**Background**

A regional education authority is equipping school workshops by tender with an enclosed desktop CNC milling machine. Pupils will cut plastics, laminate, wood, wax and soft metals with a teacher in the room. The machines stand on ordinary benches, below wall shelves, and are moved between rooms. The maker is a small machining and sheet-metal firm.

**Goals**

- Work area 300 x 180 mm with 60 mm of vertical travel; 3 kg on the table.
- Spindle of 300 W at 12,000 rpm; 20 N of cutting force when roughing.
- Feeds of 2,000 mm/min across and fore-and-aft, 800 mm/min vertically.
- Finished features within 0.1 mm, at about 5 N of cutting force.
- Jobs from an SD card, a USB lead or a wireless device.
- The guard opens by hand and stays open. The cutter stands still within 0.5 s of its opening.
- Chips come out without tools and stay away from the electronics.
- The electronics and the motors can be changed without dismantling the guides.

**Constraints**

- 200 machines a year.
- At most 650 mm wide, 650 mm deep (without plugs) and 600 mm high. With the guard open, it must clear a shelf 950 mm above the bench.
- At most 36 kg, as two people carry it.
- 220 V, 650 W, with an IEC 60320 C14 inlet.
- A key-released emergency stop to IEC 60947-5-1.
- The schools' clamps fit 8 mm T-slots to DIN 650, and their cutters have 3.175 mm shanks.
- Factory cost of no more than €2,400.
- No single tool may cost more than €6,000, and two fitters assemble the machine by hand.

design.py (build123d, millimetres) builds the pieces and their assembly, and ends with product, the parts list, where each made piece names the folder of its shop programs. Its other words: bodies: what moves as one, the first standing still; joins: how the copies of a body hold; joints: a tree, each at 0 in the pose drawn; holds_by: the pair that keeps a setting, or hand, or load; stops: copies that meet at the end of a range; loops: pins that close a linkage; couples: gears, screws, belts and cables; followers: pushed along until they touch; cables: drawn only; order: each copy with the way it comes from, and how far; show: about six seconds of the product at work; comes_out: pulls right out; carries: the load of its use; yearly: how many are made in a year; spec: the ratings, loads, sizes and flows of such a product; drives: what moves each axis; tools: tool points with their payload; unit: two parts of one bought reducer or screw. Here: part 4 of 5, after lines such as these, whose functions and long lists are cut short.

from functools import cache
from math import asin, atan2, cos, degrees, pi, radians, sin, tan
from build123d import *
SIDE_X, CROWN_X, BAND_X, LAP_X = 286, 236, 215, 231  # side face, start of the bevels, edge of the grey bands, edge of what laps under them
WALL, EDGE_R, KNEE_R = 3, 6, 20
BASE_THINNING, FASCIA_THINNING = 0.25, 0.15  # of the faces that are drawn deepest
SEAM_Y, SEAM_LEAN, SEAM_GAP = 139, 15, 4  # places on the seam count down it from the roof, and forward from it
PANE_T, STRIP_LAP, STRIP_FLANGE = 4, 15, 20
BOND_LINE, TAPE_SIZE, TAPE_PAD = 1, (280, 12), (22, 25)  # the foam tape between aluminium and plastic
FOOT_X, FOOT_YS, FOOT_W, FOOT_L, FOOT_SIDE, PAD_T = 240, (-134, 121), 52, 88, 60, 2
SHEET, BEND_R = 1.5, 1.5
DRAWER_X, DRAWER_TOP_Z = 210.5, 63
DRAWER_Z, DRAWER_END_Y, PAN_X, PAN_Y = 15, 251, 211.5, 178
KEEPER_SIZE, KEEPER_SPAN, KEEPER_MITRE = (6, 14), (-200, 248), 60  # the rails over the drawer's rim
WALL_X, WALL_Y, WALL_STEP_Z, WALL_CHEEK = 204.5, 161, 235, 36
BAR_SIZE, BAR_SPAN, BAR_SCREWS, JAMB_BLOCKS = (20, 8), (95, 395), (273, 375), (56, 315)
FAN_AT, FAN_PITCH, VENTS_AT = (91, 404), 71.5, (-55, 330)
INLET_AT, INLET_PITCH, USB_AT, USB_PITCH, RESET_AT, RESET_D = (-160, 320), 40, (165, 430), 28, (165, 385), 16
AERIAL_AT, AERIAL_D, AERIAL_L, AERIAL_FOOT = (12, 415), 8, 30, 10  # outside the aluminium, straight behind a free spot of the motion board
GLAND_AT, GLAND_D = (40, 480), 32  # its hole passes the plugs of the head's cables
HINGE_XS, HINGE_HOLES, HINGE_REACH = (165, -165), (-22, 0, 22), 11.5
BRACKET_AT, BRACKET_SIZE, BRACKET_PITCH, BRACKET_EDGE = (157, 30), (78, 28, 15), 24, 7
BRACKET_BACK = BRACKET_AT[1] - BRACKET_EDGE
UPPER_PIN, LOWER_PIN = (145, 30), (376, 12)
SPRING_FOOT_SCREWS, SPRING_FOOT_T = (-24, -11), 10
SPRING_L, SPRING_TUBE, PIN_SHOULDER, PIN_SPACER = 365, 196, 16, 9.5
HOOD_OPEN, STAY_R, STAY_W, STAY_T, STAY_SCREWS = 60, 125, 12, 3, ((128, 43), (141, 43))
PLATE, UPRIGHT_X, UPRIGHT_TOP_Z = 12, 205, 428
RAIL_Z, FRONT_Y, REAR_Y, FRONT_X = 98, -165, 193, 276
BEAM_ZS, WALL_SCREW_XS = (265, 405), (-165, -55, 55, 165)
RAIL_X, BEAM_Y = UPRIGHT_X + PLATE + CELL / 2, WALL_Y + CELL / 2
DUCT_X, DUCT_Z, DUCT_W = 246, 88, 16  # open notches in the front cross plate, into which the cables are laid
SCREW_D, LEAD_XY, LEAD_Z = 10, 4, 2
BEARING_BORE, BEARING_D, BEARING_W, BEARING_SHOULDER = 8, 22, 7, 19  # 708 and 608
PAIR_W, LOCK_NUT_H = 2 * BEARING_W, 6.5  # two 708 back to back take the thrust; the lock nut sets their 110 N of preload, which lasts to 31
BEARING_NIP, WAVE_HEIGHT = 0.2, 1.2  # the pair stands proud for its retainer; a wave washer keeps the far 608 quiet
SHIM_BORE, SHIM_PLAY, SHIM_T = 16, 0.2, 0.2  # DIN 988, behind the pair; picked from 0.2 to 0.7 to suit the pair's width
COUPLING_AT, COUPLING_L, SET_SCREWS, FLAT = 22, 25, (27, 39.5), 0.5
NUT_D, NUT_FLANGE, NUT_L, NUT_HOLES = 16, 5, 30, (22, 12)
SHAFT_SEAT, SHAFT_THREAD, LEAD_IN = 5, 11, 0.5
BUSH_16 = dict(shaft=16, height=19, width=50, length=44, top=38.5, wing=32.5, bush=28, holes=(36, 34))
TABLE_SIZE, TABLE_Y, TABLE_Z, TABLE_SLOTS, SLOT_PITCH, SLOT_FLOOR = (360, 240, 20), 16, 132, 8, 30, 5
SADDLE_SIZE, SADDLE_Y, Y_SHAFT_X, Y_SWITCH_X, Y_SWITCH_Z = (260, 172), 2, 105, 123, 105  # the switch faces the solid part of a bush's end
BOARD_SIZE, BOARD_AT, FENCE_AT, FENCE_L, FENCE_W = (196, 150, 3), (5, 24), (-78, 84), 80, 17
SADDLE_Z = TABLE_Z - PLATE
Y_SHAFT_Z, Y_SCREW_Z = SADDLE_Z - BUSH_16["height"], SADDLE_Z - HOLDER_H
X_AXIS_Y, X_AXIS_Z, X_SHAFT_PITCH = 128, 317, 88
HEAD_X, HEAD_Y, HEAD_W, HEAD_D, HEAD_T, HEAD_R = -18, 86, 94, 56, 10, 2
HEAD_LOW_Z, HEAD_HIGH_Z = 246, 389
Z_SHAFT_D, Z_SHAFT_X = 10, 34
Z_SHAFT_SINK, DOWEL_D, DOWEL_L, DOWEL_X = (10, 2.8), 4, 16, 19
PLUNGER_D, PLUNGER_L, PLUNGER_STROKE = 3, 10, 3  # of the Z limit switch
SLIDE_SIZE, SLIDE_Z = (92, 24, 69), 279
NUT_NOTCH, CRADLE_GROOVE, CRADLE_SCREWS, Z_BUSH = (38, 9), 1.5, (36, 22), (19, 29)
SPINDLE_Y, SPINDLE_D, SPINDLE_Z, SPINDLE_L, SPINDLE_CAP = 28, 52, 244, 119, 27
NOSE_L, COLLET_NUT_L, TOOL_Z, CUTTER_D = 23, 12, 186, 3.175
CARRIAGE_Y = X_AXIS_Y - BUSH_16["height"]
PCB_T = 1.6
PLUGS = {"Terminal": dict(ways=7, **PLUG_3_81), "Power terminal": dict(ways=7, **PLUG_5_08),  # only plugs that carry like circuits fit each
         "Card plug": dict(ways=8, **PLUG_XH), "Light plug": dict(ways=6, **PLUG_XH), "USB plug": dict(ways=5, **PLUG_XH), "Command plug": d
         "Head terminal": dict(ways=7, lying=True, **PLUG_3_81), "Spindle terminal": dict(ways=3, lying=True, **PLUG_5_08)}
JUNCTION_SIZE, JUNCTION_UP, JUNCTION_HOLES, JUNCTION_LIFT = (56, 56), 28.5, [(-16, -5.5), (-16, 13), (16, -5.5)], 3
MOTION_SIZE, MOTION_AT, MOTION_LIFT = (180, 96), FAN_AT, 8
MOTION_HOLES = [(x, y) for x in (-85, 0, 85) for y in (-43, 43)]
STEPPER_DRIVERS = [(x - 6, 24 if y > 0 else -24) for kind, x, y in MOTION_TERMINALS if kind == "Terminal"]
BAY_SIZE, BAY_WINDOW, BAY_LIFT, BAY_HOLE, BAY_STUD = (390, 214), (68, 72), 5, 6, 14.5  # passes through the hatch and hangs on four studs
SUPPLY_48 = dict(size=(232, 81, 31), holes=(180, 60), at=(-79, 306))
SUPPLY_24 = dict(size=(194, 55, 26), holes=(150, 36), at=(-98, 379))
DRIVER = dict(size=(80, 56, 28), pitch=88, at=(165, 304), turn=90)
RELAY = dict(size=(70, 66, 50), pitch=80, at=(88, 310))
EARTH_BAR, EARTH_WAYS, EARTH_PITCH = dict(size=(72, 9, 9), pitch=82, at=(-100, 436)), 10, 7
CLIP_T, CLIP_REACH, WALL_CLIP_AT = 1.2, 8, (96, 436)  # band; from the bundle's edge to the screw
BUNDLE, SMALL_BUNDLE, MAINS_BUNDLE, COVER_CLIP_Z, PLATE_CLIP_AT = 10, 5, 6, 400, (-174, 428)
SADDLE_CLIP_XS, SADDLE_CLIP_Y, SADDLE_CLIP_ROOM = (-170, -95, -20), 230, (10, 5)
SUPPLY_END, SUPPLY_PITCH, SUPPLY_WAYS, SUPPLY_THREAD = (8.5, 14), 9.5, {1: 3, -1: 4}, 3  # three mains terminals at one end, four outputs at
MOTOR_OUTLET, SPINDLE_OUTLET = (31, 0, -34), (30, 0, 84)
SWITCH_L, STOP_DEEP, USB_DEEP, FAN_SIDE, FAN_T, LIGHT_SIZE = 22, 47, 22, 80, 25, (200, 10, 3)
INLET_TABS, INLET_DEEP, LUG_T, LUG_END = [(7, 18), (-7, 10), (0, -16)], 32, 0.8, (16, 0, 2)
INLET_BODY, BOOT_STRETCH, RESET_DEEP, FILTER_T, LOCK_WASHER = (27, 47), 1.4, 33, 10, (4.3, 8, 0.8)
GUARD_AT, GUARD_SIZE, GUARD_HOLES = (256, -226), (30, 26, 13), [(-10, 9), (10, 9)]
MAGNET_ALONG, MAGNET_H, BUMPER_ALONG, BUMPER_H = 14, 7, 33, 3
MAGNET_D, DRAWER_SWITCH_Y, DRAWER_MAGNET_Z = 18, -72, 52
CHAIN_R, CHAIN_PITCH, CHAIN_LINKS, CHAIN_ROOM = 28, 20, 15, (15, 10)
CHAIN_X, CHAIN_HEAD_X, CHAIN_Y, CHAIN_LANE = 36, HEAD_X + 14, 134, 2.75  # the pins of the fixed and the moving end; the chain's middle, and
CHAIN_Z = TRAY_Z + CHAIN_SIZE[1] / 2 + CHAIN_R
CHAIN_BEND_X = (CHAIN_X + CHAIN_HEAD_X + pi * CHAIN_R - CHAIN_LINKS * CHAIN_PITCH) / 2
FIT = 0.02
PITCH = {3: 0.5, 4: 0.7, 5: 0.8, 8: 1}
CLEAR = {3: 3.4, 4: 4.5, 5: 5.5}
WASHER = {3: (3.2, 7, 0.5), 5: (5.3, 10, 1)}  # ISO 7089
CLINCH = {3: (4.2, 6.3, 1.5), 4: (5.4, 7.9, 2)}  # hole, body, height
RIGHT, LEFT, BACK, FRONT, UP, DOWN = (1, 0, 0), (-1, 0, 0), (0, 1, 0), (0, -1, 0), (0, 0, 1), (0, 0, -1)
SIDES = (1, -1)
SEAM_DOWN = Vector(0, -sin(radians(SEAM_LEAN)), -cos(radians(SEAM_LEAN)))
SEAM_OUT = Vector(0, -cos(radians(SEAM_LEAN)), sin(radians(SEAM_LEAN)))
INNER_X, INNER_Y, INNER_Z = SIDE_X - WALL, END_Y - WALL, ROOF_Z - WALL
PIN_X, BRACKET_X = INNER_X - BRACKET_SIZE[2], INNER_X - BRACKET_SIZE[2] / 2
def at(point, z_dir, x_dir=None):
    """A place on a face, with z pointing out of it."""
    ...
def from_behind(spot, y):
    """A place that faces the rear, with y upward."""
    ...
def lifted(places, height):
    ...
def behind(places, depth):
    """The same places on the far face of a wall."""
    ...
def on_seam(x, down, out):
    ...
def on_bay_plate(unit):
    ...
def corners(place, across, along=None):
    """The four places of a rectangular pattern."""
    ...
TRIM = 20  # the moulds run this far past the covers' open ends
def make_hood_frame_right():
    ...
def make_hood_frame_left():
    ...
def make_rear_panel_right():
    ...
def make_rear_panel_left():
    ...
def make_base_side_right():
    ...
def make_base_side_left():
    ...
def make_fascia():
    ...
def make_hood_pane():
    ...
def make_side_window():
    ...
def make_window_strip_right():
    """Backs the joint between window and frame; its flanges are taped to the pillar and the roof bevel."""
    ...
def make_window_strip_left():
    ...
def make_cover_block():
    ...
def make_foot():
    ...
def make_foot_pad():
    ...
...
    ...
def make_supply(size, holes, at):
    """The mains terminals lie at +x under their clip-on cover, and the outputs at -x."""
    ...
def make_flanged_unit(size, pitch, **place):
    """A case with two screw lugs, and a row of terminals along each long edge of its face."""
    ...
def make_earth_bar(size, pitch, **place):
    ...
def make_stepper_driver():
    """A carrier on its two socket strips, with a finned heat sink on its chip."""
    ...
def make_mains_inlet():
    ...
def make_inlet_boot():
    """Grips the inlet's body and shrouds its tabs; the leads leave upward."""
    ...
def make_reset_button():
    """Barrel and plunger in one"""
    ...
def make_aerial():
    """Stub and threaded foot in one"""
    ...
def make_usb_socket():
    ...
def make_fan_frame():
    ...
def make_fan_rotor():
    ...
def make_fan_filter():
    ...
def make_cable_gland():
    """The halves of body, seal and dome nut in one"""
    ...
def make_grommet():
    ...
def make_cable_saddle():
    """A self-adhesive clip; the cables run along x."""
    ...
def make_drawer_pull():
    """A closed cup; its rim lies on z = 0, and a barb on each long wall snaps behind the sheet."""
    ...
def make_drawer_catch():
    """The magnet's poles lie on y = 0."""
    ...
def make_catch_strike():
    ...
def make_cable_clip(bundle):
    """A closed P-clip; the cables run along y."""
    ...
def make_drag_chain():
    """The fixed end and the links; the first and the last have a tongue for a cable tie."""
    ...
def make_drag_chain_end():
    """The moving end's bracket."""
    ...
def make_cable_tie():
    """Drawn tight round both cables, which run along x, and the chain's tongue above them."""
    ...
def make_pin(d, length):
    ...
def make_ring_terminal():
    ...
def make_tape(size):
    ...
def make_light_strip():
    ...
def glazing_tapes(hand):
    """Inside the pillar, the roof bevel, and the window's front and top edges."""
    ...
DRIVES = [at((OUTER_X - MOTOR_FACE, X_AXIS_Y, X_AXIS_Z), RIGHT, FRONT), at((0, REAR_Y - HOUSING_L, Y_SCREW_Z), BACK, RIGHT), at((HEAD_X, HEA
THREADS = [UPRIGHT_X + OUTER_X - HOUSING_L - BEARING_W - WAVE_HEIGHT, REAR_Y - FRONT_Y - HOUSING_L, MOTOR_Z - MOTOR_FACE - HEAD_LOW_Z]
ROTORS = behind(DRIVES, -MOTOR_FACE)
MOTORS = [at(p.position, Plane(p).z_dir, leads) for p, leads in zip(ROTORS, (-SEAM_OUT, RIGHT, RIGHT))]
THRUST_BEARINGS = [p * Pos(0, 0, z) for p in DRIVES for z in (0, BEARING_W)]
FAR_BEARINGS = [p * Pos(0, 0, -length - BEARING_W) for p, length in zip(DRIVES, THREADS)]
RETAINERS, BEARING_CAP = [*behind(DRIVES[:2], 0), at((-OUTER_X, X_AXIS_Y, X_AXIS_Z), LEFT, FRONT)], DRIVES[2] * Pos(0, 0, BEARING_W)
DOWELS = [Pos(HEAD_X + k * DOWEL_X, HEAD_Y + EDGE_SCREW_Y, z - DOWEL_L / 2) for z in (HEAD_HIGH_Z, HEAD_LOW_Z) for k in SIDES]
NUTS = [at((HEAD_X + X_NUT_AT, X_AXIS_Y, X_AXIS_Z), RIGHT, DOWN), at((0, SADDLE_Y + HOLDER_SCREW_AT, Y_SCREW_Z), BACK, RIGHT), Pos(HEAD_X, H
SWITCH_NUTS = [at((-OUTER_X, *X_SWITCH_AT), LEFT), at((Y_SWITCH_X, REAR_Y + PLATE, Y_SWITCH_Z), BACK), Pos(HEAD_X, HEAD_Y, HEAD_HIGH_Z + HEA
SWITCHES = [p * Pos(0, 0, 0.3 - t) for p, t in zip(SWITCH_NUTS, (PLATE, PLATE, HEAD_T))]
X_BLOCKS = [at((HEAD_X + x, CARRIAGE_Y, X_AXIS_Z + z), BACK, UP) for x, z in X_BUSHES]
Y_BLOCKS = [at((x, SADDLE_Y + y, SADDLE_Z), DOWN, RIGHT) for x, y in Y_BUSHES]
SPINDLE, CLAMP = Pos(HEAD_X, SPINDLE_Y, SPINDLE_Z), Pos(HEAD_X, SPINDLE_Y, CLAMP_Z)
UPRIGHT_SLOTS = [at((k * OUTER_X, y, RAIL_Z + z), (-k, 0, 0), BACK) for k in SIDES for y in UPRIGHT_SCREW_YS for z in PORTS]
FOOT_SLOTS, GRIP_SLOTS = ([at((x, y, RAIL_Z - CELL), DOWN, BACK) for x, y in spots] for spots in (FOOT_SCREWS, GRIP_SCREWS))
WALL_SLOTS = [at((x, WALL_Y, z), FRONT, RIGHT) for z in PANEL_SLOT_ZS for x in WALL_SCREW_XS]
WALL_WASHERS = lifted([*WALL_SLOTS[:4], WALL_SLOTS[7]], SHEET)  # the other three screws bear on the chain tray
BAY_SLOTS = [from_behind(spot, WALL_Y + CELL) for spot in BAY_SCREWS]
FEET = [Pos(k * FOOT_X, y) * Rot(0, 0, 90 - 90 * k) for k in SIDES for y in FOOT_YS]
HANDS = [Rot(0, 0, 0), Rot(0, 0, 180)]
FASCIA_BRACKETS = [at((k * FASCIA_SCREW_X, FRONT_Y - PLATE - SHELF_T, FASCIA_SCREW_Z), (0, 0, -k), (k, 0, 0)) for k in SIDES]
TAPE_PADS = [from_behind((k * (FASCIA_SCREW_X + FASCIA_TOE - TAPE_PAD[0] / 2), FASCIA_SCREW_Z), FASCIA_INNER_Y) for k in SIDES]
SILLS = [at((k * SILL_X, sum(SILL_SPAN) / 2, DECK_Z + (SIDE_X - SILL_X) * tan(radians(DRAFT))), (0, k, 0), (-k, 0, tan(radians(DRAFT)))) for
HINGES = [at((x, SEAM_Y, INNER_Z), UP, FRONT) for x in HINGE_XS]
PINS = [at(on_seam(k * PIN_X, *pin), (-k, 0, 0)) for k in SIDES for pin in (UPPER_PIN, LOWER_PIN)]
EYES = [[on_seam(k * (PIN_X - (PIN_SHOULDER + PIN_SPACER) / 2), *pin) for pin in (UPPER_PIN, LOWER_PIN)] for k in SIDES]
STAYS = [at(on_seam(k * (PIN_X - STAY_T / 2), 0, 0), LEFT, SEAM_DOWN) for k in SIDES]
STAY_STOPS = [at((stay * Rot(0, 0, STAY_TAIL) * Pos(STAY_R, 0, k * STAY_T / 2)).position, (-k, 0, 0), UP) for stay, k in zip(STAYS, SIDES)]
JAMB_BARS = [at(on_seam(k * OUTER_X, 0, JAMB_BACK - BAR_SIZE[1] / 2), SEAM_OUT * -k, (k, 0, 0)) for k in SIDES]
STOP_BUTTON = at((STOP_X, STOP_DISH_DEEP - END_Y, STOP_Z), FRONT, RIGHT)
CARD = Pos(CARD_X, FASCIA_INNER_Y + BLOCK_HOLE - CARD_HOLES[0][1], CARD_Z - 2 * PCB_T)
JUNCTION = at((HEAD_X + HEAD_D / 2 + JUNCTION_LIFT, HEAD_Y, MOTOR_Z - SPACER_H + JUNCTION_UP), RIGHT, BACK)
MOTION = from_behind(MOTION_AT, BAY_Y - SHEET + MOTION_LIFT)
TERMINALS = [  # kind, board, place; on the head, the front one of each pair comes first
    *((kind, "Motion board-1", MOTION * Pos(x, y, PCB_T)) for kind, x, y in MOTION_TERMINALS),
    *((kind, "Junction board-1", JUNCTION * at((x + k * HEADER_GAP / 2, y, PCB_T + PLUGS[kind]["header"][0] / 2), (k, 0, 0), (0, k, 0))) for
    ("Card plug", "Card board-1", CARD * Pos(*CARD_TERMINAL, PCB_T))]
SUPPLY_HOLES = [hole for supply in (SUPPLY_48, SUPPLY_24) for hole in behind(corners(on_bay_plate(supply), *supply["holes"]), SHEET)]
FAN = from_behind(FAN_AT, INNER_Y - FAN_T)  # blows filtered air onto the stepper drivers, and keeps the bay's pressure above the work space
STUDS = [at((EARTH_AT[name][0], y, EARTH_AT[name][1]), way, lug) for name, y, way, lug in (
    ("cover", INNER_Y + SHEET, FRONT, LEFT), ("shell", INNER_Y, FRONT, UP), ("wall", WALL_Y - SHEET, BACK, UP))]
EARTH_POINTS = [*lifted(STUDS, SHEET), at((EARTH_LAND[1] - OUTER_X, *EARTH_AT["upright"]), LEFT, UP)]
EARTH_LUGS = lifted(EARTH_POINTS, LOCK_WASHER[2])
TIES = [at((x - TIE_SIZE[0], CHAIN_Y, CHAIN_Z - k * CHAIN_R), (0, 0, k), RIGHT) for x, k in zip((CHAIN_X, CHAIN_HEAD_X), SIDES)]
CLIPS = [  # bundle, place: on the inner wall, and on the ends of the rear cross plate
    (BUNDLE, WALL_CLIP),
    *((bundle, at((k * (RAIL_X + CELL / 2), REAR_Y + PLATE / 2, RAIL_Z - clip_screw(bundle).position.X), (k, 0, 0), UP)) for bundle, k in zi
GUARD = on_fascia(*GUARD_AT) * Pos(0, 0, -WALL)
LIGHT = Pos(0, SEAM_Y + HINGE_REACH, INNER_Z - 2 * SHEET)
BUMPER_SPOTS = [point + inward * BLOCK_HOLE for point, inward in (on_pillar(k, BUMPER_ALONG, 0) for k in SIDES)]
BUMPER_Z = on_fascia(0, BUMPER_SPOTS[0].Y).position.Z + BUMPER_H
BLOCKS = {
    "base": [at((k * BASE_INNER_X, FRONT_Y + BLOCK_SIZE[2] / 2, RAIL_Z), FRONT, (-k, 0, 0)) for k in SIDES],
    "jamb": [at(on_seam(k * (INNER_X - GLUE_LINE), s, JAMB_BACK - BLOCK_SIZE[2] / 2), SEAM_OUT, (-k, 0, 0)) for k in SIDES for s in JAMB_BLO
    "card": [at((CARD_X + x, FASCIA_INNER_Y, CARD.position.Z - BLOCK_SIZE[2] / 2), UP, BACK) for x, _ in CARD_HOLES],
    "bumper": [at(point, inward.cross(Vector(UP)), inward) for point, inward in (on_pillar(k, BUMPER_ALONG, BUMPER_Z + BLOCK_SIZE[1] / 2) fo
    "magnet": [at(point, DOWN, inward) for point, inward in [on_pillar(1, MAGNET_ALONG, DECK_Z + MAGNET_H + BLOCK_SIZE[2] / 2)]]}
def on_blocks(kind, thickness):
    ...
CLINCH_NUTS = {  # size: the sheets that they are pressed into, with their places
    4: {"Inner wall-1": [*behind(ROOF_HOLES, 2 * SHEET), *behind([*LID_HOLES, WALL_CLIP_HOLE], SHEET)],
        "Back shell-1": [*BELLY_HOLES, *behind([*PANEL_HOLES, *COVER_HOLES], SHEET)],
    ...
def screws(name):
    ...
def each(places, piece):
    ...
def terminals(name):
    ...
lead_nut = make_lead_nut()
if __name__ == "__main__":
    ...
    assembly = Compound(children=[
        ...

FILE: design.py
        Pos(UPRIGHT_X, 0, 0) * make_upright_right(),  # Upright right-1
        Pos(-UPRIGHT_X, 0, 0) * make_upright_left(),  # Upright left-1
        *each([at((0, BEAM_Y, z), RIGHT, BACK) for z in BEAM_ZS], make_gantry_beam()),  # Gantry beam
        *each([*UPRIGHT_SLOTS, *FOOT_SLOTS, *WALL_SLOTS, *BAY_SLOTS, *GRIP_SLOTS], make_slot_nut()),  # Slot nut
        *each(lifted(FEET, PAD_T), make_foot()),  # Foot
        *each(FEET, make_foot_pad()),  # Foot pad
        Pos() * make_bottom_pan(),  # Bottom pan-1
        Pos() * make_chip_drawer(),  # Chip drawer-1
        *each([Pos(k * (PAN_X - KEEPER_SIZE[0] / 2), 0, DRAWER_TOP_Z) for k in SIDES], make_drawer_rail()),  # Drawer rail
        PULL * make_drawer_pull(),  # Drawer pull-1
        CATCH * make_drawer_catch(),  # Drawer catch-1
        CATCH * make_catch_strike(),  # Catch strike-1
        DRAWER_SWITCH * make_hood_switch(),  # Drawer switch-1

        DRAWER_MAGNET * make_sleeve(CLEAR[4], MAGNET_D, MAGNET_H),  # Drawer magnet-1
        *each(HANDS, make_grip_bracket()),  # Grip bracket
        Pos() * make_fascia(),  # Fascia-1
        *each(FASCIA_BRACKETS, make_fascia_bracket()),  # Fascia bracket
        *each(TAPE_PADS, make_tape(TAPE_PAD)),  # Tape pad
        Pos() * make_fascia_shelf(),  # Fascia shelf-1
        Pos() * make_base_side_right(),  # Base side right-1
        Pos() * make_base_side_left(),  # Base side left-1
        *each(SILLS, make_sill()),  # Sill
        Pos() * make_rear_panel_right(),  # Rear panel right-1
        Pos() * make_rear_panel_left(),  # Rear panel left-1
        Pos() * make_jamb_right(),  # Jamb right-1
        Pos() * make_jamb_left(),  # Jamb left-1
        *each(JAMB_BARS, make_jamb_bar()),  # Jamb bar
        *each([bar * Pos(BAR_SIZE[0], 0) for bar in JAMB_BARS], make_stop_block()),  # Stop block
        *each([p for places in BLOCKS.values() for p in places], make_cover_block()),  # Cover block
        Pos() * make_inner_wall(),  # Inner wall-1
        Pos() * make_back_shell(),  # Back shell-1
        HATCH * make_bay_cover(),  # Bay cover-1
        MOTOR_HATCH * make_motor_cover(),  # Motor cover-1
        WALL_HATCH * make_wall_lid(),  # Wall lid-1
        Pos() * make_bay_plate(),  # Bay plate-1
        *each(BAY_SLOTS, make_nut(5, 10, BAY_LIFT)),  # Bay spacer
        *each(lifted(BAY_SLOTS, BAY_LIFT + SHEET), make_lock_nut(5)),  # Bay plate nut
        *each(sum(CLINCH_NUTS[4].values(), []), make_clinch_nut(4)),  # Clinch nut M4
        *each(sum(CLINCH_NUTS[3].values(), []), make_clinch_nut(3)),  # Clinch nut M3
        Pos() * make_hood_pane(),  # Hood pane-1
        Pos() * make_hood_frame_right(),  # Hood frame right-1
        Pos() * make_hood_frame_left(),  # Hood frame left-1
        Pos() * make_window_strip_right(),  # Window strip right-1
        Pos() * make_window_strip_left(),  # Window strip left-1
        *each([place for k in SIDES for place in glazing_tapes(k)], make_tape(TAPE_SIZE)),  # Glazing tape
        *each([Pos(k * (SIDE_X - WALL / 2), 0, 0) for k in SIDES], make_side_window()),  # Side window
        Pos(0, SEAM_Y - HINGE_REACH, INNER_Z - PANE_T) * make_hinge_bar(),  # Hinge bar-1
        at(on_seam(0, 0, BRACKET_BACK), -SEAM_OUT, RIGHT) * make_hood_bow(),  # Hood bow-1
        *each([Pos(x, 0) for x in HINGE_XS], make_bow_link()),  # Bow link
        *each(HINGES, make_hinge_leaf(-1)),  # Hinge fixed leaf
        *each(HINGES, make_hinge_leaf(1)),  # Hinge moving leaf
        *each([at(on_seam(k * BRACKET_X, *BRACKET_AT), LEFT, SEAM_DOWN) for k in SIDES], make_spring_bracket()),  # Spring bracket
        *each([at(on_seam(k * (PIN_X + SPRING_FOOT_T / 2), *LOWER_PIN), LEFT, SEAM_DOWN) for k in SIDES], make_spring_foot()),  # Spring foot
        *each([at(upper, lower - upper, RIGHT) for upper, lower in EYES], make_gas_spring_tube()),  # Gas spring tube
        *each([at(lower, upper - lower, RIGHT) for upper, lower in EYES], make_gas_spring_rod()),  # Gas spring rod
        *each(STAYS, make_hood_stay()),  # Hood stay
        *each(behind(STAY_STOPS, STAY_T), make_lock_nut(4)),  # Stay stop nut
        *each(PINS, make_shoulder_screw()),  # Shoulder screw
        *each(PINS, make_sleeve(6.2, 10, PIN_SPACER)),  # Pin spacer
        *each([Pos(p.X, p.Y, BUMPER_Z) for p in BUMPER_SPOTS], make_bumper()),  # Bumper
        *each([at((0, X_AXIS_Y, X_AXIS_Z + k * X_SHAFT_PITCH / 2), RIGHT) for k in SIDES], make_x_shaft()),  # X shaft
        *each([at((k * Y_SHAFT_X, (FRONT_Y + REAR_Y) / 2, Y_SHAFT_Z), BACK) for k in SIDES], make_y_shaft()),  # Y shaft
        *each([Pos(HEAD_X + k * Z_SHAFT_X, HEAD_Y, (HEAD_LOW_Z + HEAD_HIGH_Z) / 2) for k in SIDES], make_z_shaft()),  # Z shaft
        *each(X_BLOCKS, make_housed_bush(**BUSH_16)),  # X bush
        *each(Y_BLOCKS, make_housed_bush(**BUSH_16)),  # Y bush
        *each([Pos(HEAD_X + k * Z_SHAFT_X, HEAD_Y, SLIDE_Z + z) for z in (LEAD_IN, SLIDE_SIZE[2] - Z_BUSH[1] - LEAD_IN) for k in SIDES], make_sleeve(Z_SHAFT_D + 0.04, Z_BUSH[0] - FIT, Z_BUSH[1])),  # Z bush
        *each(MOTORS, make_stepper_body()),  # Stepper body
        *each(ROTORS, make_stepper_shaft()),  # Stepper shaft
        *each(lifted(DRIVES, COUPLING_AT), make_coupling()),  # Coupling
        DRIVES[0] * make_lead_screw(THREADS[0]),  # X lead screw-1
        DRIVES[1] * make_lead_screw(THREADS[1]),  # Y lead screw-1
        DRIVES[2] * make_lead_screw(THREADS[2]),  # Z lead screw-1
        NUTS[0] * lead_nut,  # X lead nut-1
        NUTS[1] * lead_nut,  # Y lead nut-1
        NUTS[2] * lead_nut,  # Z lead nut-1
        *each(NUTS[:2], make_nut_holder()),  # Nut holder
        *each(DRIVES[:2], make_bearing_housing()),  # Bearing housing
        *each(RETAINERS, make_bearing_retainer()),  # Bearing retainer
        BEARING_CAP * make_bearing_cap(),  # Bearing cap-1
        *each(THRUST_BEARINGS, make_sleeve(BEARING_BORE, 12.5, BEARING_W)),  # Thrust bearing inner ring
        *each(THRUST_BEARINGS, make_bearing_outer_ring()),  # Thrust bearing outer ring
        *each(lifted(DRIVES, PAIR_W), make_sleeve(SHIM_BORE, BEARING_D - SHIM_PLAY, SHIM_T)),  # Shim ring
        *each(FAR_BEARINGS, make_sleeve(BEARING_BORE, 12.5, BEARING_W)),  # Bearing inner ring
        *each(FAR_BEARINGS, make_bearing_outer_ring()),  # Bearing outer ring
        *each(lifted(FAR_BEARINGS, -WAVE_HEIGHT), make_wave_washer()),  # Wave washer
        *each(lifted(DRIVES, PAIR_W), make_nut(8, 13, LOCK_NUT_H)),  # Bearing nut
        *each(SWITCHES[:2], make_home_switch()),  # Home switch
        SWITCHES[2] * make_limit_switch_body(),  # Limit switch body-1
        SWITCHES[2] * make_limit_switch_plunger(),  # Limit switch plunger-1
        *each(SWITCH_NUTS, make_nut(8, 13, 4)),  # Switch nut
        Pos(0, SADDLE_Y, SADDLE_Z) * make_saddle(),  # Saddle-1
        Pos(0, TABLE_Y, TABLE_Z) * make_table(),  # Table-1
        Pos(*BOARD_AT, TABLE_Z + TABLE_SIZE[2]) * make_spoilboard(),  # Spoilboard-1
        Pos(*FENCE_AT, TABLE_Z + TABLE_SIZE[2] + BOARD_SIZE[2]) * make_fence(),  # Fence-1
        Pos(HEAD_X, CARRIAGE_Y, X_AXIS_Z) * make_carriage_plate(),  # Carriage plate-1
        Pos(HEAD_X, HEAD_Y, HEAD_HIGH_Z) * make_top_plate(),  # Top plate-1
        Pos(HEAD_X, HEAD_Y, HEAD_LOW_Z) * make_bottom_plate(),  # Bottom plate-1
        *each(DOWELS, make_pin(DOWEL_D, DOWEL_L)),  # Dowel
        Pos(HEAD_X, HEAD_Y, HEAD_HIGH_Z + HEAD_T) * make_motor_spacer(),  # Motor spacer-1
        Pos(HEAD_X, HEAD_Y, SLIDE_Z) * make_z_slide(),  # Z slide-1
        CLAMP * make_spindle_cradle(),  # Spindle cradle-1
        CLAMP * make_spindle_cap(),  # Spindle cap-1
        SPINDLE * make_spindle_body(),  # Spindle body-1
        SPINDLE * make_spindle_shaft(),  # Spindle shaft-1
        SPINDLE * make_collet(),  # Collet-1
        SPINDLE * make_collet_nut(),  # Collet nut-1
        Pos(HEAD_X, SPINDLE_Y, TOOL_Z) * make_cutter(),  # Cutter-1
        STOP_BUTTON * make_stop_button_body(),  # Stop button body-1
        STOP_BUTTON * make_stop_button_head(),  # Stop button head-1
        STOP_BUTTON * make_stop_button_lock(),  # Stop button lock-1
        *each(behind([STOP_BUTTON], WALL - FASCIA_THINNING), make_sleeve(22, 29, 6)),  # Stop button nut
        STOP_BUTTON * make_stop_button_contacts(),  # Stop button contacts-1
        GUARD * make_hood_switch(),  # Hood switch-1
        *each(on_blocks("magnet", 0), make_hood_magnet()),  # Hood magnet
        on_bay_plate(SUPPLY_48) * make_supply(**SUPPLY_48),  # Spindle supply-1
        on_bay_plate(SUPPLY_24) * make_supply(**SUPPLY_24),  # Motion supply-1
        on_bay_plate(DRIVER) * make_flanged_unit(**DRIVER),  # Spindle driver-1
        on_bay_plate(RELAY) * make_flanged_unit(**RELAY),  # Safety relay-1
        on_bay_plate(EARTH_BAR) * make_earth_bar(**EARTH_BAR),  # Earth bar-1
        MOTION * make_motion_board(),  # Motion board-1
        JUNCTION * make_junction_board(),  # Junction board-1
        CARD * make_card_board(),  # Card board-1
        *terminals("Terminal"),  # Terminal
        *terminals("Power terminal"),  # Power terminal
        *terminals("Card plug"),  # Card plug
        *terminals("Light plug"),  # Light plug
        *terminals("USB plug"),  # USB plug
        *terminals("Command plug"),  # Command plug
        *terminals("Head terminal"),  # Head terminal
        *terminals("Spindle terminal"),  # Spindle terminal
        *each([MOTION * Pos(*p, PCB_T) for p in STEPPER_DRIVERS], make_stepper_driver()),  # Stepper driver
        *each([MOTION * Pos(*p, -MOTION_LIFT) for p in MOTION_HOLES], make_sleeve(3, CLINCH[3][0], MOTION_LIFT)),  # Standoff
        *each([JUNCTION * Pos(*p, -JUNCTION_LIFT) for p in JUNCTION_HOLES], make_sleeve(3.2, 6, JUNCTION_LIFT)),  # Board spacer
        INLET * make_mains_inlet(),  # Mains inlet-1
        INLET * make_inlet_boot(),  # Inlet boot-1
        RESET * make_reset_button(),  # Reset button-1
        *each(behind([RESET], SHEET), make_nut(RESET_D, RESET_D + 2, 3)),  # Reset button nut
        AERIAL * make_aerial(),  # Aerial-1
        *each(behind([AERIAL], SHEET), make_nut(AERIAL_D, 13, 4)),  # Aerial nut
        USB * Pos(0, 0, -SHEET) * make_usb_socket(),  # USB socket-1
        FAN * make_fan_frame(),  # Fan frame-1
        FAN * make_fan_rotor(),  # Fan rotor-1
        FILTER * make_fan_filter(),  # Fan filter-1
        from_behind(GLAND_AT, WALL_Y) * make_cable_gland(),  # Cable gland-1
        *each(behind([from_behind(GLAND_AT, WALL_Y)], SHEET), make_nut(GLAND_D, GLAND_D + 6, 6)),  # Gland nut
        GROMMET * make_grommet(),  # Grommet-1
        *each([place for _, place in CLIPS[:2]], make_cable_clip(BUNDLE)),  # Cable clip
        CLIPS[2][1] * make_cable_clip(SMALL_BUNDLE),  # Small cable clip-1
        *each(MAINS_CLIPS, make_cable_clip(MAINS_BUNDLE)),  # Mains clip
        *each([Pos(x, SADDLE_CLIP_Y, WALL_STEP_Z) for x in SADDLE_CLIP_XS], make_cable_saddle()),  # Cable saddle
        Pos() * make_chain_tray(),  # Chain tray-1
        Pos() * make_chain_carrier(),  # Chain carrier-1
        FIXED_END * make_drag_chain(),  # Drag chain-1
        MOVING_END * make_drag_chain_end(),  # Drag chain end-1
        *each(TIES, make_cable_tie()),  # Cable tie
        *each(STUDS[:2], make_pin(4, 12)),  # Earth stud
        *each(lifted([*MAINS_CLIP_HOLES, DRAWER_MAGNET], -SHEET), make_pin(4, 15)),  # Fixing stud
        *each(EARTH_POINTS, make_sleeve(*LOCK_WASHER)),  # Serrated washer
        *each(EARTH_LUGS, make_ring_terminal()),  # Ring terminal
        *each([*lifted(EARTH_LUGS[:3], LUG_T), *lifted(MAINS_CLIP_HOLES, 2 * CLIP_T), *lifted([DRAWER_MAGNET], MAGNET_H), *behind(corners(FAN, FAN_PITCH), 0)], make_lock_nut(4)),  # Nut M4
        *each(WALL_WASHERS, make_sleeve(*WASHER[5])),  # Washer M5
        *each(SUPPLY_HOLES, make_sleeve(*WASHER[3])),  # Washer M3
        LIGHT * make_light_strip(),  # Light strip-1
        *screws("Upright screw"),  # Upright screw
        *screws("Rail screw"),  # Rail screw
        *screws("Beam screw"),  # Beam screw
        *screws("X shaft screw"),  # X shaft screw
        *screws("Y shaft screw"),  # Y shaft screw
        *screws("Motor screw"),  # Motor screw
        *screws("Housing screw"),  # Housing screw
        *screws("Foot screw"),  # Foot screw
        *screws("Wall screw"),  # Wall screw
        *screws("Cheek screw"),  # Cheek screw
        *screws("Bay plate screw"),  # Bay plate screw
        *screws("Bar screw"),  # Bar screw
        *screws("Jamb screw"),  # Jamb screw
        *screws("Spring foot screw"),  # Spring foot screw
        *screws("Shell screw"),  # Shell screw
        *screws("Panel screw"),  # Panel screw
        *screws("Hatch screw"),  # Hatch screw
        *screws("Fascia screw"),  # Fascia screw
        *screws("Base block screw"),  # Base block screw
        *screws("Jamb block screw"),  # Jamb block screw
        *screws("Card board screw"),  # Card board screw
        *screws("Roof hinge screw"),  # Roof hinge screw
        *screws("Spindle supply screw"),  # Spindle supply screw
        *screws("Motion supply screw"),  # Motion supply screw
        *screws("Lug screw"),  # Lug screw
        *screws("Motion board screw"),  # Motion board screw
        *screws("Socket screw"),  # Socket screw
        *screws("Fan screw"),  # Fan screw
        *screws("Hood switch screw"),  # Hood switch screw
        *screws("Hood hinge screw"),  # Hood hinge screw
        *screws("Window screw"),  # Window screw
        *screws("Stay screw"),  # Stay screw
        *screws("Stay stop screw"),  # Stay stop screw
        *screws("Magnet screw"),  # Magnet screw
        *screws("X set screw"),  # X set screw
        *screws("Y set screw"),  # Y set screw
        *screws("Z set screw"),  # Z set screw
        *screws("X nut screw"),  # X nut screw
        *screws("Y nut screw"),  # Y nut screw
        *screws("Z nut screw"),  # Z nut screw
        *screws("X holder screw"),  # X holder screw
        *screws("Y holder screw"),  # Y holder screw
        *screws("X bush screw"),  # X bush screw
        *screws("Y bush screw"),  # Y bush screw
        *screws("Table screw"),  # Table screw
        *screws("Edge screw"),  # Edge screw
        *screws("Z motor screw"),  # Z motor screw
        *screws("Z retainer screw"),  # Z retainer screw
        *screws("Junction board screw"),  # Junction board screw
        *screws("Cradle screw"),  # Cradle screw
        *screws("Clamp screw"),  # Clamp screw
        *screws("Stop block screw"),  # Stop block screw
        *screws("Bow screw"),  # Bow screw
        *screws("Inlet screw"),  # Inlet screw
        *screws("Earth screw"),  # Earth screw
        *screws("Wall earth screw"),  # Wall earth screw
        *screws("Clip screw"),  # Clip screw
        *screws("Carrier screw, thread lock"),  # Carrier screw, thread lock
        *screws("Fixed end screw"),  # Fixed end screw
        *screws("Moving end screw"),  # Moving end screw
        *screws("Squaring screw"),  # Squaring screw
        *screws("End cap screw"),  # End cap screw
        *screws("Grip screw"),  # Grip screw
        *screws("Bevel screw"),  # Bevel screw
        *screws("Drawer rail screw"),  # Drawer rail screw
        *screws("Drawer switch screw"),  # Drawer switch screw
        *screws("Catch screw"),  # Catch screw
        *screws("Lid screw"),  # Lid screw
        *screws("Deck screw"),  # Deck screw
        *screws("Link hinge screw"),  # Link hinge screw
        *screws("Link screw"),  # Link screw
        *screws("Z shaft screw"),  # Z shaft screw
    ])


# ================================================================ wiring
def spot(place, *offset):
    return (place * Pos(*offset)).position


def plug(number, way=None):
    """Where a lead enters a terminal: 1 to 8 on the motion board, 9 to 12 on the head, 13 on the card board."""
    kind, _, place = TERMINALS[number - 1]
    sizes = PLUGS[kind]
    return spot(place, (way - (sizes["ways"] + 1) / 2) * sizes["pitch"] if way else 0, 0, sizes["header"][1] + sizes["plug"][1])


def mains_end(supply, way, x):
    """The last two points of a lead that goes under a supply's terminal cover: earth, neutral, live are -1, 0, 1."""
    end = spot(on_bay_plate(supply), supply["size"][0] / 2 - 2, way * SUPPLY_PITCH, SUPPLY_END[1] - 2)
    return Vector(x, end.Y, end.Z), end


def supply_end(supply, way):
    """An output terminal, counted upward: two minus, two plus."""
    return spot(on_bay_plate(supply), SUPPLY_END[0] - supply["size"][0] / 2, (way - 2.5) * SUPPLY_PITCH, SUPPLY_END[1])


def unit_end(unit, across, row):
    return spot(on_bay_plate(unit), -across, row * (unit["size"][1] / 2 - 6), unit["size"][2])


def earth_way(way):
    return spot(on_bay_plate(EARTH_BAR), ((EARTH_WAYS + 1) / 2 - way) * EARTH_PITCH, 0, EARTH_BAR["size"][2])


def lead(d, colour, *route, body="frame"):
    """A cable along straight runs, with bends of over three diameters; a name in the route changes the body."""
    points = []
    for item in route:
        if isinstance(item, str):
            body = item
        else:
            points.append((body, Vector(item)))
    runs = [b - a for (_, a), (_, b) in zip(points, points[1:])]
    through = [[*points[0], runs[0].normalized()]]
    for (body, corner), before, after in zip(points[1:], runs, runs[1:]):
        cut = 3.2 * d * tan(radians(before.get_angle(after) / 2))
        through += [[body, corner + run.normalized() * k * cut, run.normalized()] for k, run in ((-1, before), (1, after))[:1 + (cut > 0.01)]]
    return {"d": d, "finish": f"{colour} plastic", "through": [*through, [*points[-1], runs[-1].normalized()]]}


def landing(end, y):
    """The last two points of a lead that reaches its terminal from the rear."""
    return Vector(end.X, y, end.Z), end


def jumper(d, colour, start, end, y, *via):
    return lead(d, colour, *landing(start, y)[::-1], *((x, y, z) for x, z in via), *landing(end, y))


def in_clip(number, up, out=0):
    bundle, place = CLIPS[number]
    return spot(place, up, 0, bundle / 2 + CLIP_T + out)


def from_inlet(number, across, out):
    """From a tab of the inlet up through its boot and through the clip on the bay cover."""
    tab, clip = spot(INLET, *INLET_TABS[number], 2 - INLET_DEEP), spot(MAINS_CLIPS[0], across, 0, MAINS_BUNDLE / 2 + CLIP_T + out)
    return tab, (tab.X, tab.Y, INLET_AT[1] + 34), clip - (0, 0, 12), clip + (0, 0, 24)


def through_mains_clip(up, x):
    clip = spot(MAINS_CLIPS[1], up, 0, MAINS_BUNDLE / 2 + CLIP_T)
    return clip + (18, 0, 0), clip - (9, 0, 0), (x, mains_end(SUPPLY_24, 0, x)[0].Y, clip.Z)


def through_chain(start, side, *via):
    """From a plug on the head through the drag chain, in its front (-1) or rear lane (1), and up through the wall's clip to the gland."""
    y, low, high, top = CHAIN_Y + side * CHAIN_LANE, CHAIN_Z - CHAIN_R, CHAIN_Z + CHAIN_R, GLAND_AT[1] + side * CHAIN_LANE
    clip, corner = in_clip(0, side * BUNDLE / 4), CHAIN_R / cos(radians(15))
    bend = [(CHAIN_BEND_X - corner * sin(radians(a)), y, CHAIN_Z + corner * cos(radians(a))) for a in range(15, 180, 30)]
    return ("carriage", start, *(start + step for step in via), (start.X, y, high), (CHAIN_HEAD_X, y, high),
            "frame", *bend, (CHAIN_X, y, low), (clip.X, y, low), clip - (0, 0, 14 + 3 * side), (clip.X, clip.Y, top + 10), (GLAND_AT[0], 130, top), (GLAND_AT[0], 236, top))


def duct(hand, up, out, y, z):
    """Through a notch of the front cross plate, along the rail to the clip, and up into the bay."""
    clip = in_clip(1 if hand > 0 else 2, up, out)
    return (hand * DUCT_X, FRONT_Y + TRIM, DUCT_Z + up), (clip.X, REAR_Y - TRIM, clip.Z), (clip.X, y, clip.Z), (hand * RISER_X, y, clip.Z), (hand * RISER_X, y, z)


def under_bracket(hand, up):
    return (hand * 178, -200, DIP_Z + up), (hand * 218, -222, DIP_Z + up), (hand * DUCT_X, -222, DUCT_Z + up)

def along_step(side, x):
    """Through the clips on the inner wall's step."""
    return [(end, SADDLE_CLIP_Y + side, WALL_STEP_Z + 2 + SADDLE_CLIP_ROOM[1] / 2) for end in (-RISER_X - 4, x)]


def to_relay(across, z):
    return (RELAY["at"][0] + across, 257, z), *landing(unit_end(RELAY, across, -1), 257)


RISER_X, DIP_Z = 211, 70
MOTOR_LEADS = [spot(motor, *MOTOR_OUTLET) for motor in MOTORS]
SWITCH_LEADS = [spot(switch, 0, 0, SWITCH_L) for switch in SWITCHES]
LUGS = [spot(place, *LUG_END) for place in EARTH_LUGS]
STOP_LEAD, GUARD_LEAD = spot(STOP_BUTTON, -5, -14, -STOP_DEEP), spot(GUARD, 8, GUARD_SIZE[1] / 2, -GUARD_SIZE[2] / 2)
DRAWER_LEAD, SPINDLE_LEAD = spot(DRAWER_SWITCH, 0, 0, -GUARD_SIZE[2]), spot(SPINDLE, *SPINDLE_OUTLET)
LIGHT_LEADS = [spot(LIGHT, GLAND_AT[0] + 4.5 * k, -LIGHT_SIZE[1] / 2, -2) for k in SIDES]
FAN_LEADS = [spot(FAN, -FAN_SIDE / 2, 15 + k, FAN_T / 2) for k in SIDES]
CABLES = [  # the leads of the bay cover have 200 of slack beyond its clip, the earth leads most, so that it can be laid aside; they are drawn without
    lead(2.8, "brown", *from_inlet(0, -1.4, -0.8), *through_mains_clip(-1.5, -206), *mains_end(SUPPLY_24, 1, -206)),  # mains
    lead(2.8, "blue", *from_inlet(1, 1.4, -0.8), *through_mains_clip(1.5, -210), *mains_end(SUPPLY_24, 0, -210)),
    *(lead(2.8, colour, *mains_end(SUPPLY_24, way, x)[::-1], *mains_end(SUPPLY_48, way, x)) for colour, way, x in (("brown", 1, -214), ("blue", 0, -203))),
    lead(2.8, "green", *from_inlet(2, 0, 1.6), *landing(earth_way(5), 226)),  # earth
    *(lead(2.8, "green", *landing(earth_way(way), y)[::-1], (x, y, EARTH_BAR["at"][1]), *mains_end(supply, -1, x)) for way, y, x, supply in ((1, 207, -218, SUPPLY_24), (2, 211, -222, SUPPLY_48))),
    lead(2.8, "green", *landing(earth_way(3), 215)[::-1], (-232, 215, EARTH_BAR["at"][1]), LUGS[3] + (0, 0, 20), LUGS[3]),
    *(jumper(2.8, "green", earth_way(way), lug, y) for way, lug, y in ((4, LUGS[1], 222), (6, LUGS[0], 240))),
    lead(2.8, "green", LUGS[2], LUGS[2] + (0, 0, 33), LUGS[2] + (-29, 0, 33), LUGS[2] + (-29, 56, 33), *landing(earth_way(7), 219)),
    jumper(2.8, "green", earth_way(9), supply_end(SUPPLY_48, 1), 224),
    jumper(2.8, "green", earth_way(10), supply_end(SUPPLY_24, 1), 220),
    jumper(3, "red", supply_end(SUPPLY_48, 4), unit_end(RELAY, -30, -1), 249),  # 48 V through the relay to the spindle driver
    jumper(3, "red", unit_end(RELAY, 30, -1), unit_end(DRIVER, 35, 1), 249),
    jumper(3, "black", supply_end(SUPPLY_48, 2), unit_end(DRIVER, 30, 1), 228, (42, 268), (118, 268)),
    jumper(2.6, "red", supply_end(SUPPLY_24, 4), plug(4, 1), 233),  # 24 V to the motion board
    jumper(2.6, "black", supply_end(SUPPLY_24, 2), plug(4, 2), 229),
    jumper(5.5, "grey", plug(4, 5), unit_end(RELAY, -20, 1), 257),  # relay: supply, the motor rail's contact and two signals
    jumper(3, "grey", unit_end(RELAY, 30, 1), unit_end(DRIVER, -20, 1), 249),  # spindle brake
    *(lead(1.6, colour, *landing(spot(RESET, 1.5 * k, 0, -RESET_DEEP), 229)[::-1], (138, 229, 348 + 2 * k), (138, 252, 348 + 2 * k), *landing(unit_end(RELAY, 17.5 - 2.5 * k, 1), 252))
      for k, colour in zip(SIDES, ("red", "grey"))),  # reset button
    jumper(4, "grey", plug(7), unit_end(DRIVER, -30, 1), 230),  # spindle speed, enable and alarm
    jumper(4, "black", spot(USB, 0, 0, -SHEET - USB_DEEP), plug(6, 2), 228),  # USB
    lead(1.4, "black", spot(AERIAL, 0, 0, -AERIAL_FOOT), *landing(spot(MOTION, MOTION_AT[0] - AERIAL_AT[0], AERIAL_AT[1] - MOTION_AT[1], PCB_T), 228)),  # aerial
    lead(4.5, "black", MOTOR_LEADS[0], MOTOR_LEADS[0] - SEAM_OUT * 78, *landing(plug(1, 2.5), 233)),  # X motor
    lead(3, "grey", SWITCH_LEADS[0], SWITCH_LEADS[0] - (22, 0, 0), Vector(along_step(2.5, 0)[0]) - (40, 0, 0), along_step(2.5, 134)[1], *landing(plug(1, 6), 234)),  # X switch
    lead(4.5, "black", MOTOR_LEADS[1], MOTOR_LEADS[1] + (22, 0, 0), (85, 228, Y_SCREW_Z), (Y_SWITCH_X, 228, Y_SCREW_Z), (Y_SWITCH_X, 266.5, Y_SCREW_Z),
         (130, 266.5, 250), (130, 230, 300), (130, 230, 340), *landing(plug(2, 2.5), 230)),  # Y motor
    lead(3, "grey", SWITCH_LEADS[1], (Y_SWITCH_X, 262, Y_SWITCH_Z), (126, 262, 248), (126, 226, 298), (126, 226, 345), *landing(plug(2, 6), 226)),  # Y switch
    lead(4, "black", MOTOR_LEADS[2], MOTOR_LEADS[2] + (16, 0, 0), MOTOR_LEADS[2] + (12, -28, 0), plug(9, 5.5) - (0, 18, 0), plug(9, 5.5), body="carriage"),  # Z motor
    lead(3, "black", SWITCH_LEADS[2], *(SWITCH_LEADS[2] + way for way in ((0, 0, 50), (0, 21, 50), (78, 21, 50), (79, -33, 61))), plug(9, 1.5) - (0, 14, 0), plug(9, 1.5), body="carriage"),  # Z switch
    lead(5.5, "black", "slide", SPINDLE_LEAD, SPINDLE_LEAD + (44, 8, 0), "carriage", plug(11) + (38, -22, 0), plug(11) - (0, 20, 0), plug(11)),  # spindle phases
    lead(5, "black", *through_chain(plug(10, 7), -1), *landing(plug(8), 236)),  # head to motion board; this and the next are chain cable for bends of five diameters
    lead(5.5, "black", *through_chain(plug(12, 3), 1, (0, 13.5, 0)), (190, 236, 470), *landing(unit_end(DRIVER, -20, -1), 236)),  # head to spindle driver
    lead(5, "yellow", STOP_LEAD, STOP_LEAD + (0, 26, 0), *under_bracket(1, -2), *duct(1, -2.3, 0, 224, 250), *to_relay(-15, 243)),  # stop button, two channels
    lead(4, "yellow", GUARD_LEAD, GUARD_LEAD + (0, 8, 0), (DUCT_X, -187, DUCT_Z + 2), *duct(1, 2, -2, 229, 252), *to_relay(0, 249)),  # hood switch, two channels
    lead(4, "yellow", DRAWER_LEAD, DRAWER_LEAD + (26, 0, 0), DRAWER_LEAD + (26, 0, 31), *duct(1, 2, 2, 234, 255)[1:], *to_relay(15, 254)),  # drawer switch, two channels
    lead(4.5, "grey", plug(13), plug(13) + (0, 0, 14.5), plug(13) + (38, 0, 14.5), (plug(13).X + 38, -200, DIP_Z), *under_bracket(-1, 0), *duct(-1, 0, 0, SADDLE_CLIP_Y - 2, 0)[:-1],
         *along_step(-2, 12), (12, 236, 335), *landing(plug(3), 236)),  # card board
    *(lead(d, colour, end, end + (0, -9, 0), (end.X, end.Y - 9, GLAND_AT[1]), (end.X, y, GLAND_AT[1]), *landing(plug(5, way), y))
      for d, colour, end, y, way in zip((1.6, 2.5), ("red", "black"), LIGHT_LEADS, (219, 222), (1, 3))),  # light strip: 24 V, and the three colours' returns
    *(lead(1.6, colour, end, end + (10, 0, 0), end + (10, -36, 0), *landing(plug(5, way), 223)) for colour, end, way in zip(("red", "black"), FAN_LEADS, (5, 6)))]  # fan


# ================================================================ pieces
def made(material, finish, *names, **more):
    return {name: {"folder": name.lower().replace(" ", "_"), "material": material, "finish": finish, **more} for name in names}


def bought(name, material, finish, grams, *threads):
    return {"bought": name, "material": material, "finish": finish, "grams": grams, "threads": list(threads)}


def thread(male, d, low, high, x=0, y=0, pitch=None):
    return {"male": male, "d": d, "pitch": pitch or PITCH[d], "from": [x, y, low], "to": [x, y, high]}


def tapped(d, holes, depth):
    return [thread(False, d, 0, depth, p.position.X, p.position.Y) for p in corners(Pos(), *holes)]


def lead_screw_set(axis, length, lead):
    name = f"lead screw Tr10 x {lead} (P2), {length:.0f} long, whirled between turned ends, and flanged anti-backlash nut"
    return {f"{axis} lead screw": bought(name, "steel C45", "grey steel", round(0.5 * length + 12), thread(True, SCREW_D, -length, 0, pitch=lead), thread(True, 8, PAIR_W - 1.5, PAIR_W + LOCK_NUT_H + 1)),
            f"{axis} lead nut": bought(name, "phosphor bronze", "bronze", 52, thread(False, SCREW_D, NUT_FLANGE - NUT_L, NUT_FLANGE, pitch=lead))}


STEPPER = "NEMA stepper motor 23, 56 x 41, D shaft 6.35, 0.55 N m, 2 A"
SPINDLE_UNIT = "brushless spindle motor 52 mm, 48 V 300 W, 12000 rpm, sensorless, ER8"
STOP_UNIT = "emergency stop button 22 mm, flat 38 mm head, key release, 2 NC on a clip-on carrier"
GAS_SPRING = "gas spring with eyes 6/15, stroke 150, length 365, 50 N"
BUTT_HINGE = "butt hinge 60 x 40 x 1.5, steel, three M4 holes a leaf"
GUARD_UNIT = "coded magnetic safety switch 24 V, two channels, M8 plug"
LIMIT_SWITCH = f"limit switch M8 x 1 with sprung plunger, 1 NC, 24 V, IP67, stroke {PLUNGER_STROKE}, opens after 0.3, 1 N, with lead"
GLAND = "split cable gland M32 x 1.5 for cables with plugs, nylon, with a slit multiple seal"
THRUST_BEARING = "angular contact ball bearing 708, 8 x 22 x 7, sealed, matched for 110 N of preload back to back"
RESET_UNIT = "stainless reset button 16 mm, 1 NO, 24 V, with solder tabs"
DRAG_CHAIN = f"drag chain 10 x 15 inside, R{CHAIN_R}, {CHAIN_LINKS} snap-open links of {CHAIN_PITCH}, with end brackets and tie tongues"
FAN_UNIT = "axial fan 80 x 80 x 25, 24 V 2.4 W, 64 m3/h"
PIECES = {
    **made("ABS", "#8b9298 plastic", "Hood frame right", "Hood frame left"),
    **made("ABS V0", "#8b9298 plastic", "Rear panel right", "Rear panel left"),
    **made("ABS", "#17181b plastic", "Fascia", "Base side right", "Base side left", "Cover block"),
    **made("PET", "clear", "Hood pane"),  # the glycol grade, PETG
    **made("PC", "clear", "Side window"),
    **made("PA6-GF30", "#17181b plastic", "Foot"),
    **made("acetal (POM)", "black plastic", "Drawer rail"),
    **made("rubber", "black rubber", "Foot pad"),
    **made("acrylic", "#b0a2b2 plastic", "Spoilboard"),
    **made("acrylic", "#bfb4ae plastic", "Fence"),
    **made("aluminium 5052-H32", "#17181b paint", "Chip drawer", "Bottom pan", "Fascia shelf"),
    **made("aluminium 5052-H32", "#2c3442 paint", "Inner wall", "Wall lid", "Jamb right", "Jamb left"),
    **made("aluminium 5052-H32", "#8b9298 paint", "Back shell", "Bay cover", "Motor cover", "Window strip right", "Window strip left"),
    **made("aluminium 5052-H32", "aluminium", "Bay plate", "Fascia bracket", "Grip bracket"),
    **made("aluminium 6063-T6", "aluminium", "Gantry beam", "Table"),
    **made("aluminium 6063-T6", "#1d2129 anodised", "Base rail"),
    **made("aluminium 6063-T6", "#2c3442 paint", "Sill"),
    **made("aluminium 6061-T6", "#1d2129 anodised", "Front plate", "Rear plate", "Saddle", "Nut holder", "Spring foot", "Bow link"),
    **made("aluminium 6061-T6", "#4a505b anodised", "Upright right", "Upright left", "Spring bracket"),
    **made("aluminium 6061-T6", "aluminium", "Jamb bar", "Stop block", "Hinge bar", "Bearing housing", "Bearing cap", "Carriage plate", "Top plate", "Bottom plate", "Motor spacer", "Z slide", "Spindle cradle", "Spindle cap"),
    **made("hardened shaft steel", "ground steel", "X shaft", "Y shaft", "Z shaft"),
    **made("stainless steel 304", "stainless steel", "Bearing retainer"),
    **made("stainless steel 304", "#2c3442 paint", "Hood stay"),
    **made("mild steel S235", "#2c3442 paint", "Hood bow"),
    **made("FR4", "green", "Motion board", "Junction board", "Card board"),
    **made("aluminium 5052-H32", "#2c3442 paint", "Chain tray", "Chain carrier"),
    **lead_screw_set("X", THREADS[0], LEAD_XY), **lead_screw_set("Y", THREADS[1], LEAD_XY), **lead_screw_set("Z", THREADS[2], LEAD_Z),
    "Stepper body": bought(STEPPER, "laminated steel", "black paint", 440),
    "Stepper shaft": bought(STEPPER, "stainless steel 303", "ground steel", 12),
    "Coupling": bought("flexible slit coupling 19 x 25, bores 6.35", "aluminium", "blackened steel", 16,
                       *({"male": False, "d": 4, "pitch": PITCH[4], "from": [9.5, 0, z - COUPLING_AT], "to": [2.5, 0, z - COUPLING_AT]} for z in SET_SCREWS)),
    "Bearing inner ring": {"bought": "BEARING 608"},
    "Bearing outer ring": {"bought": "BEARING 608"},
    "Thrust bearing inner ring": bought(THRUST_BEARING, "bearing steel", "ground steel", 4),
    "Thrust bearing outer ring": bought(THRUST_BEARING, "bearing steel", "ground steel", 8),
    "Shim ring": bought(f"shim ring {SHIM_BORE} x {BEARING_D} x {SHIM_T}, steel, DIN 988", "spring steel", "bright steel", 0.3),
    "Wave washer": {**bought("wave spring washer for bearing 608, 21.6 x 17.8 x 0.3, 30 N", "spring steel", "bright steel", 0.3), "flexible": True},  # 2.06 high when free
    "Bearing nut": bought("self-locking bearing lock nut M8 x 1, nylon insert, 6.5 high", "steel C45", "zinc steel", 4, thread(False, 8, 0, LOCK_NUT_H)),
    "Switch nut": {"bought": "ISO4035 M8x1"},
    "Home switch": bought("inductive proximity switch M8 x 1, short, 24 V, NPN, NC, 3 mm on all metals, lead with M8 plug", "stainless steel 303", "blackened steel", 10, thread(True, 8, 0, SWITCH_L - 4)),
    "Limit switch body": bought(LIMIT_SWITCH, "stainless steel 303", "blackened steel", 9.5, thread(True, 8, 0, SWITCH_L - 4)),
    "Limit switch plunger": bought(LIMIT_SWITCH, "stainless steel 303", "ground steel", 0.5),
    "X bush": bought("housed linear ball bush 16, block 50 x 44 x 38.5, 774 N", "aluminium", "#3a3f48 anodised", 200, *tapped(5, BUSH_16["holes"], 13)),
    "Y bush": bought("housed linear ball bush 16, block 50 x 44 x 38.5, 774 N", "aluminium", "#1d2129 anodised", 200, *tapped(5, BUSH_16["holes"], 13)),
    "Z bush": bought("linear ball bush 10 x 19 x 29, standard, 372 N", "bearing steel", "ground steel", 30),
    "Spindle body": bought(SPINDLE_UNIT, "laminated steel", "black paint", 720),
    "Spindle shaft": bought(SPINDLE_UNIT, "alloy steel 42CrMo4", "ground steel", 60, thread(True, 10, -NOSE_L - 7, 0.5 - NOSE_L, pitch=0.75)),
    "Collet": bought("spring collet ER8, 3.175 mm", "spring steel", "ground steel", 2.5),
    "Collet nut": bought("collet nut ER8 mini, M10 x 0.75", "alloy steel 42CrMo4", "blackened steel", 4, thread(False, 10, 2 - NOSE_L - COLLET_NUT_L, -NOSE_L, pitch=0.75)),
    "Cutter": bought("engraving cutter 30 degrees, shank 3.175 x 38", "high-speed steel", "grey steel", 2.1),
    "Hinge fixed leaf": bought(BUTT_HINGE, "zinc steel", "zinc steel", 18),
    "Hinge moving leaf": bought(BUTT_HINGE, "zinc steel", "zinc steel", 15),
    "Gas spring tube": bought(GAS_SPRING, "mild steel S235", "black paint", 90),
    "Gas spring rod": bought(GAS_SPRING, "steel C35", "blackened steel", 47),
    "Shoulder screw": bought("shoulder screw 6 x 16, M5, ISO 7379, 12.9", "alloy steel 42CrMo4", "blackened steel", 6, thread(True, 5, -9.5, 0)),
    "Pin spacer": bought("nylon spacer 6.2 x 10 x 9.5", "PA6", "black plastic", 0.5),
    "Board spacer": bought("nylon spacer sleeve M3 x 3", "PA6", "black plastic", 0.1),
    "Bay spacer": bought("hexagon spacer M5 x 5, threaded through, 10 across flats", "mild steel S235", "zinc steel", 2.6, thread(False, 5, 0, BAY_LIFT)),
    "Bay plate nut": {"bought": "ISO7040 M5"},
    "Dowel": {"bought": f"ISO2338 {DOWEL_D}x{DOWEL_L}"},
    "Bumper": {"bought": "FOOT 10x3"},
    "Glazing tape": bought("double-sided acrylic foam tape 12 x 1, cut to 280", "foam", "#8b9298 plastic", 2.5),
    "Tape pad": bought("double-sided acrylic foam tape 25 x 1, cut to 22", "foam", "#8b9298 plastic", 0.4),
    "Stop button body": bought(STOP_UNIT, "zinc", "chrome", 24, thread(True, 22, -13, -0.5, pitch=1.5)),
    "Stop button head": bought(STOP_UNIT, "PA6", "#b5202a plastic", 14),
    "Stop button lock": bought(STOP_UNIT, "zinc", "aluminium", 10),
    "Stop button nut": bought(STOP_UNIT, "PA6", "grey plastic", 4, thread(False, 22, 0, 6, pitch=1.5)),
    "Stop button contacts": bought(STOP_UNIT, "PA6", "grey plastic", 28),
    **{name: bought(GUARD_UNIT, "PBT-GF30", "black plastic", 22, *(thread(False, 3, 0, -7, *p) for p in GUARD_HOLES)) for name in ("Hood switch", "Drawer switch")},
    "Hood magnet": bought("coded magnet actuator 18 x 7", "PBT-GF30", "black plastic", 6),
    "Drawer magnet": bought("coded magnet 18 x 7 for a safety switch, plain hole", "PBT-GF30", "black plastic", 6),
    "Drawer catch": bought("magnetic catch 32 x 13, 15 N", "ABS", "black plastic", 7),
    "Catch strike": bought("self-adhesive strike plate 30 x 11 for a magnetic catch", "mild steel S235", "zinc steel", 3),
    "Drawer pull": {**bought("snap-in recessed pull for a 90 x 26 cut-out in 1.5 mm sheet", "ABS", "black plastic", 11), "flexible": True},
    "Spindle supply": bought("slim enclosed power supply 48 V 500 W, 10.4 A, 232 x 81 x 31, with terminal cover", "aluminium", "aluminium", 905, *tapped(3, SUPPLY_48["holes"], SUPPLY_THREAD)),
    "Motion supply": bought("slim enclosed power supply 24 V 200 W, 8.4 A, 194 x 55 x 26, with terminal cover", "aluminium", "aluminium", 470, *tapped(3, SUPPLY_24["holes"], SUPPLY_THREAD)),
    "Spindle driver": bought("sensorless brushless driver module 48 V 12 A, PWM speed input, brakes when its brake input opens", "aluminium", "black paint", 160),
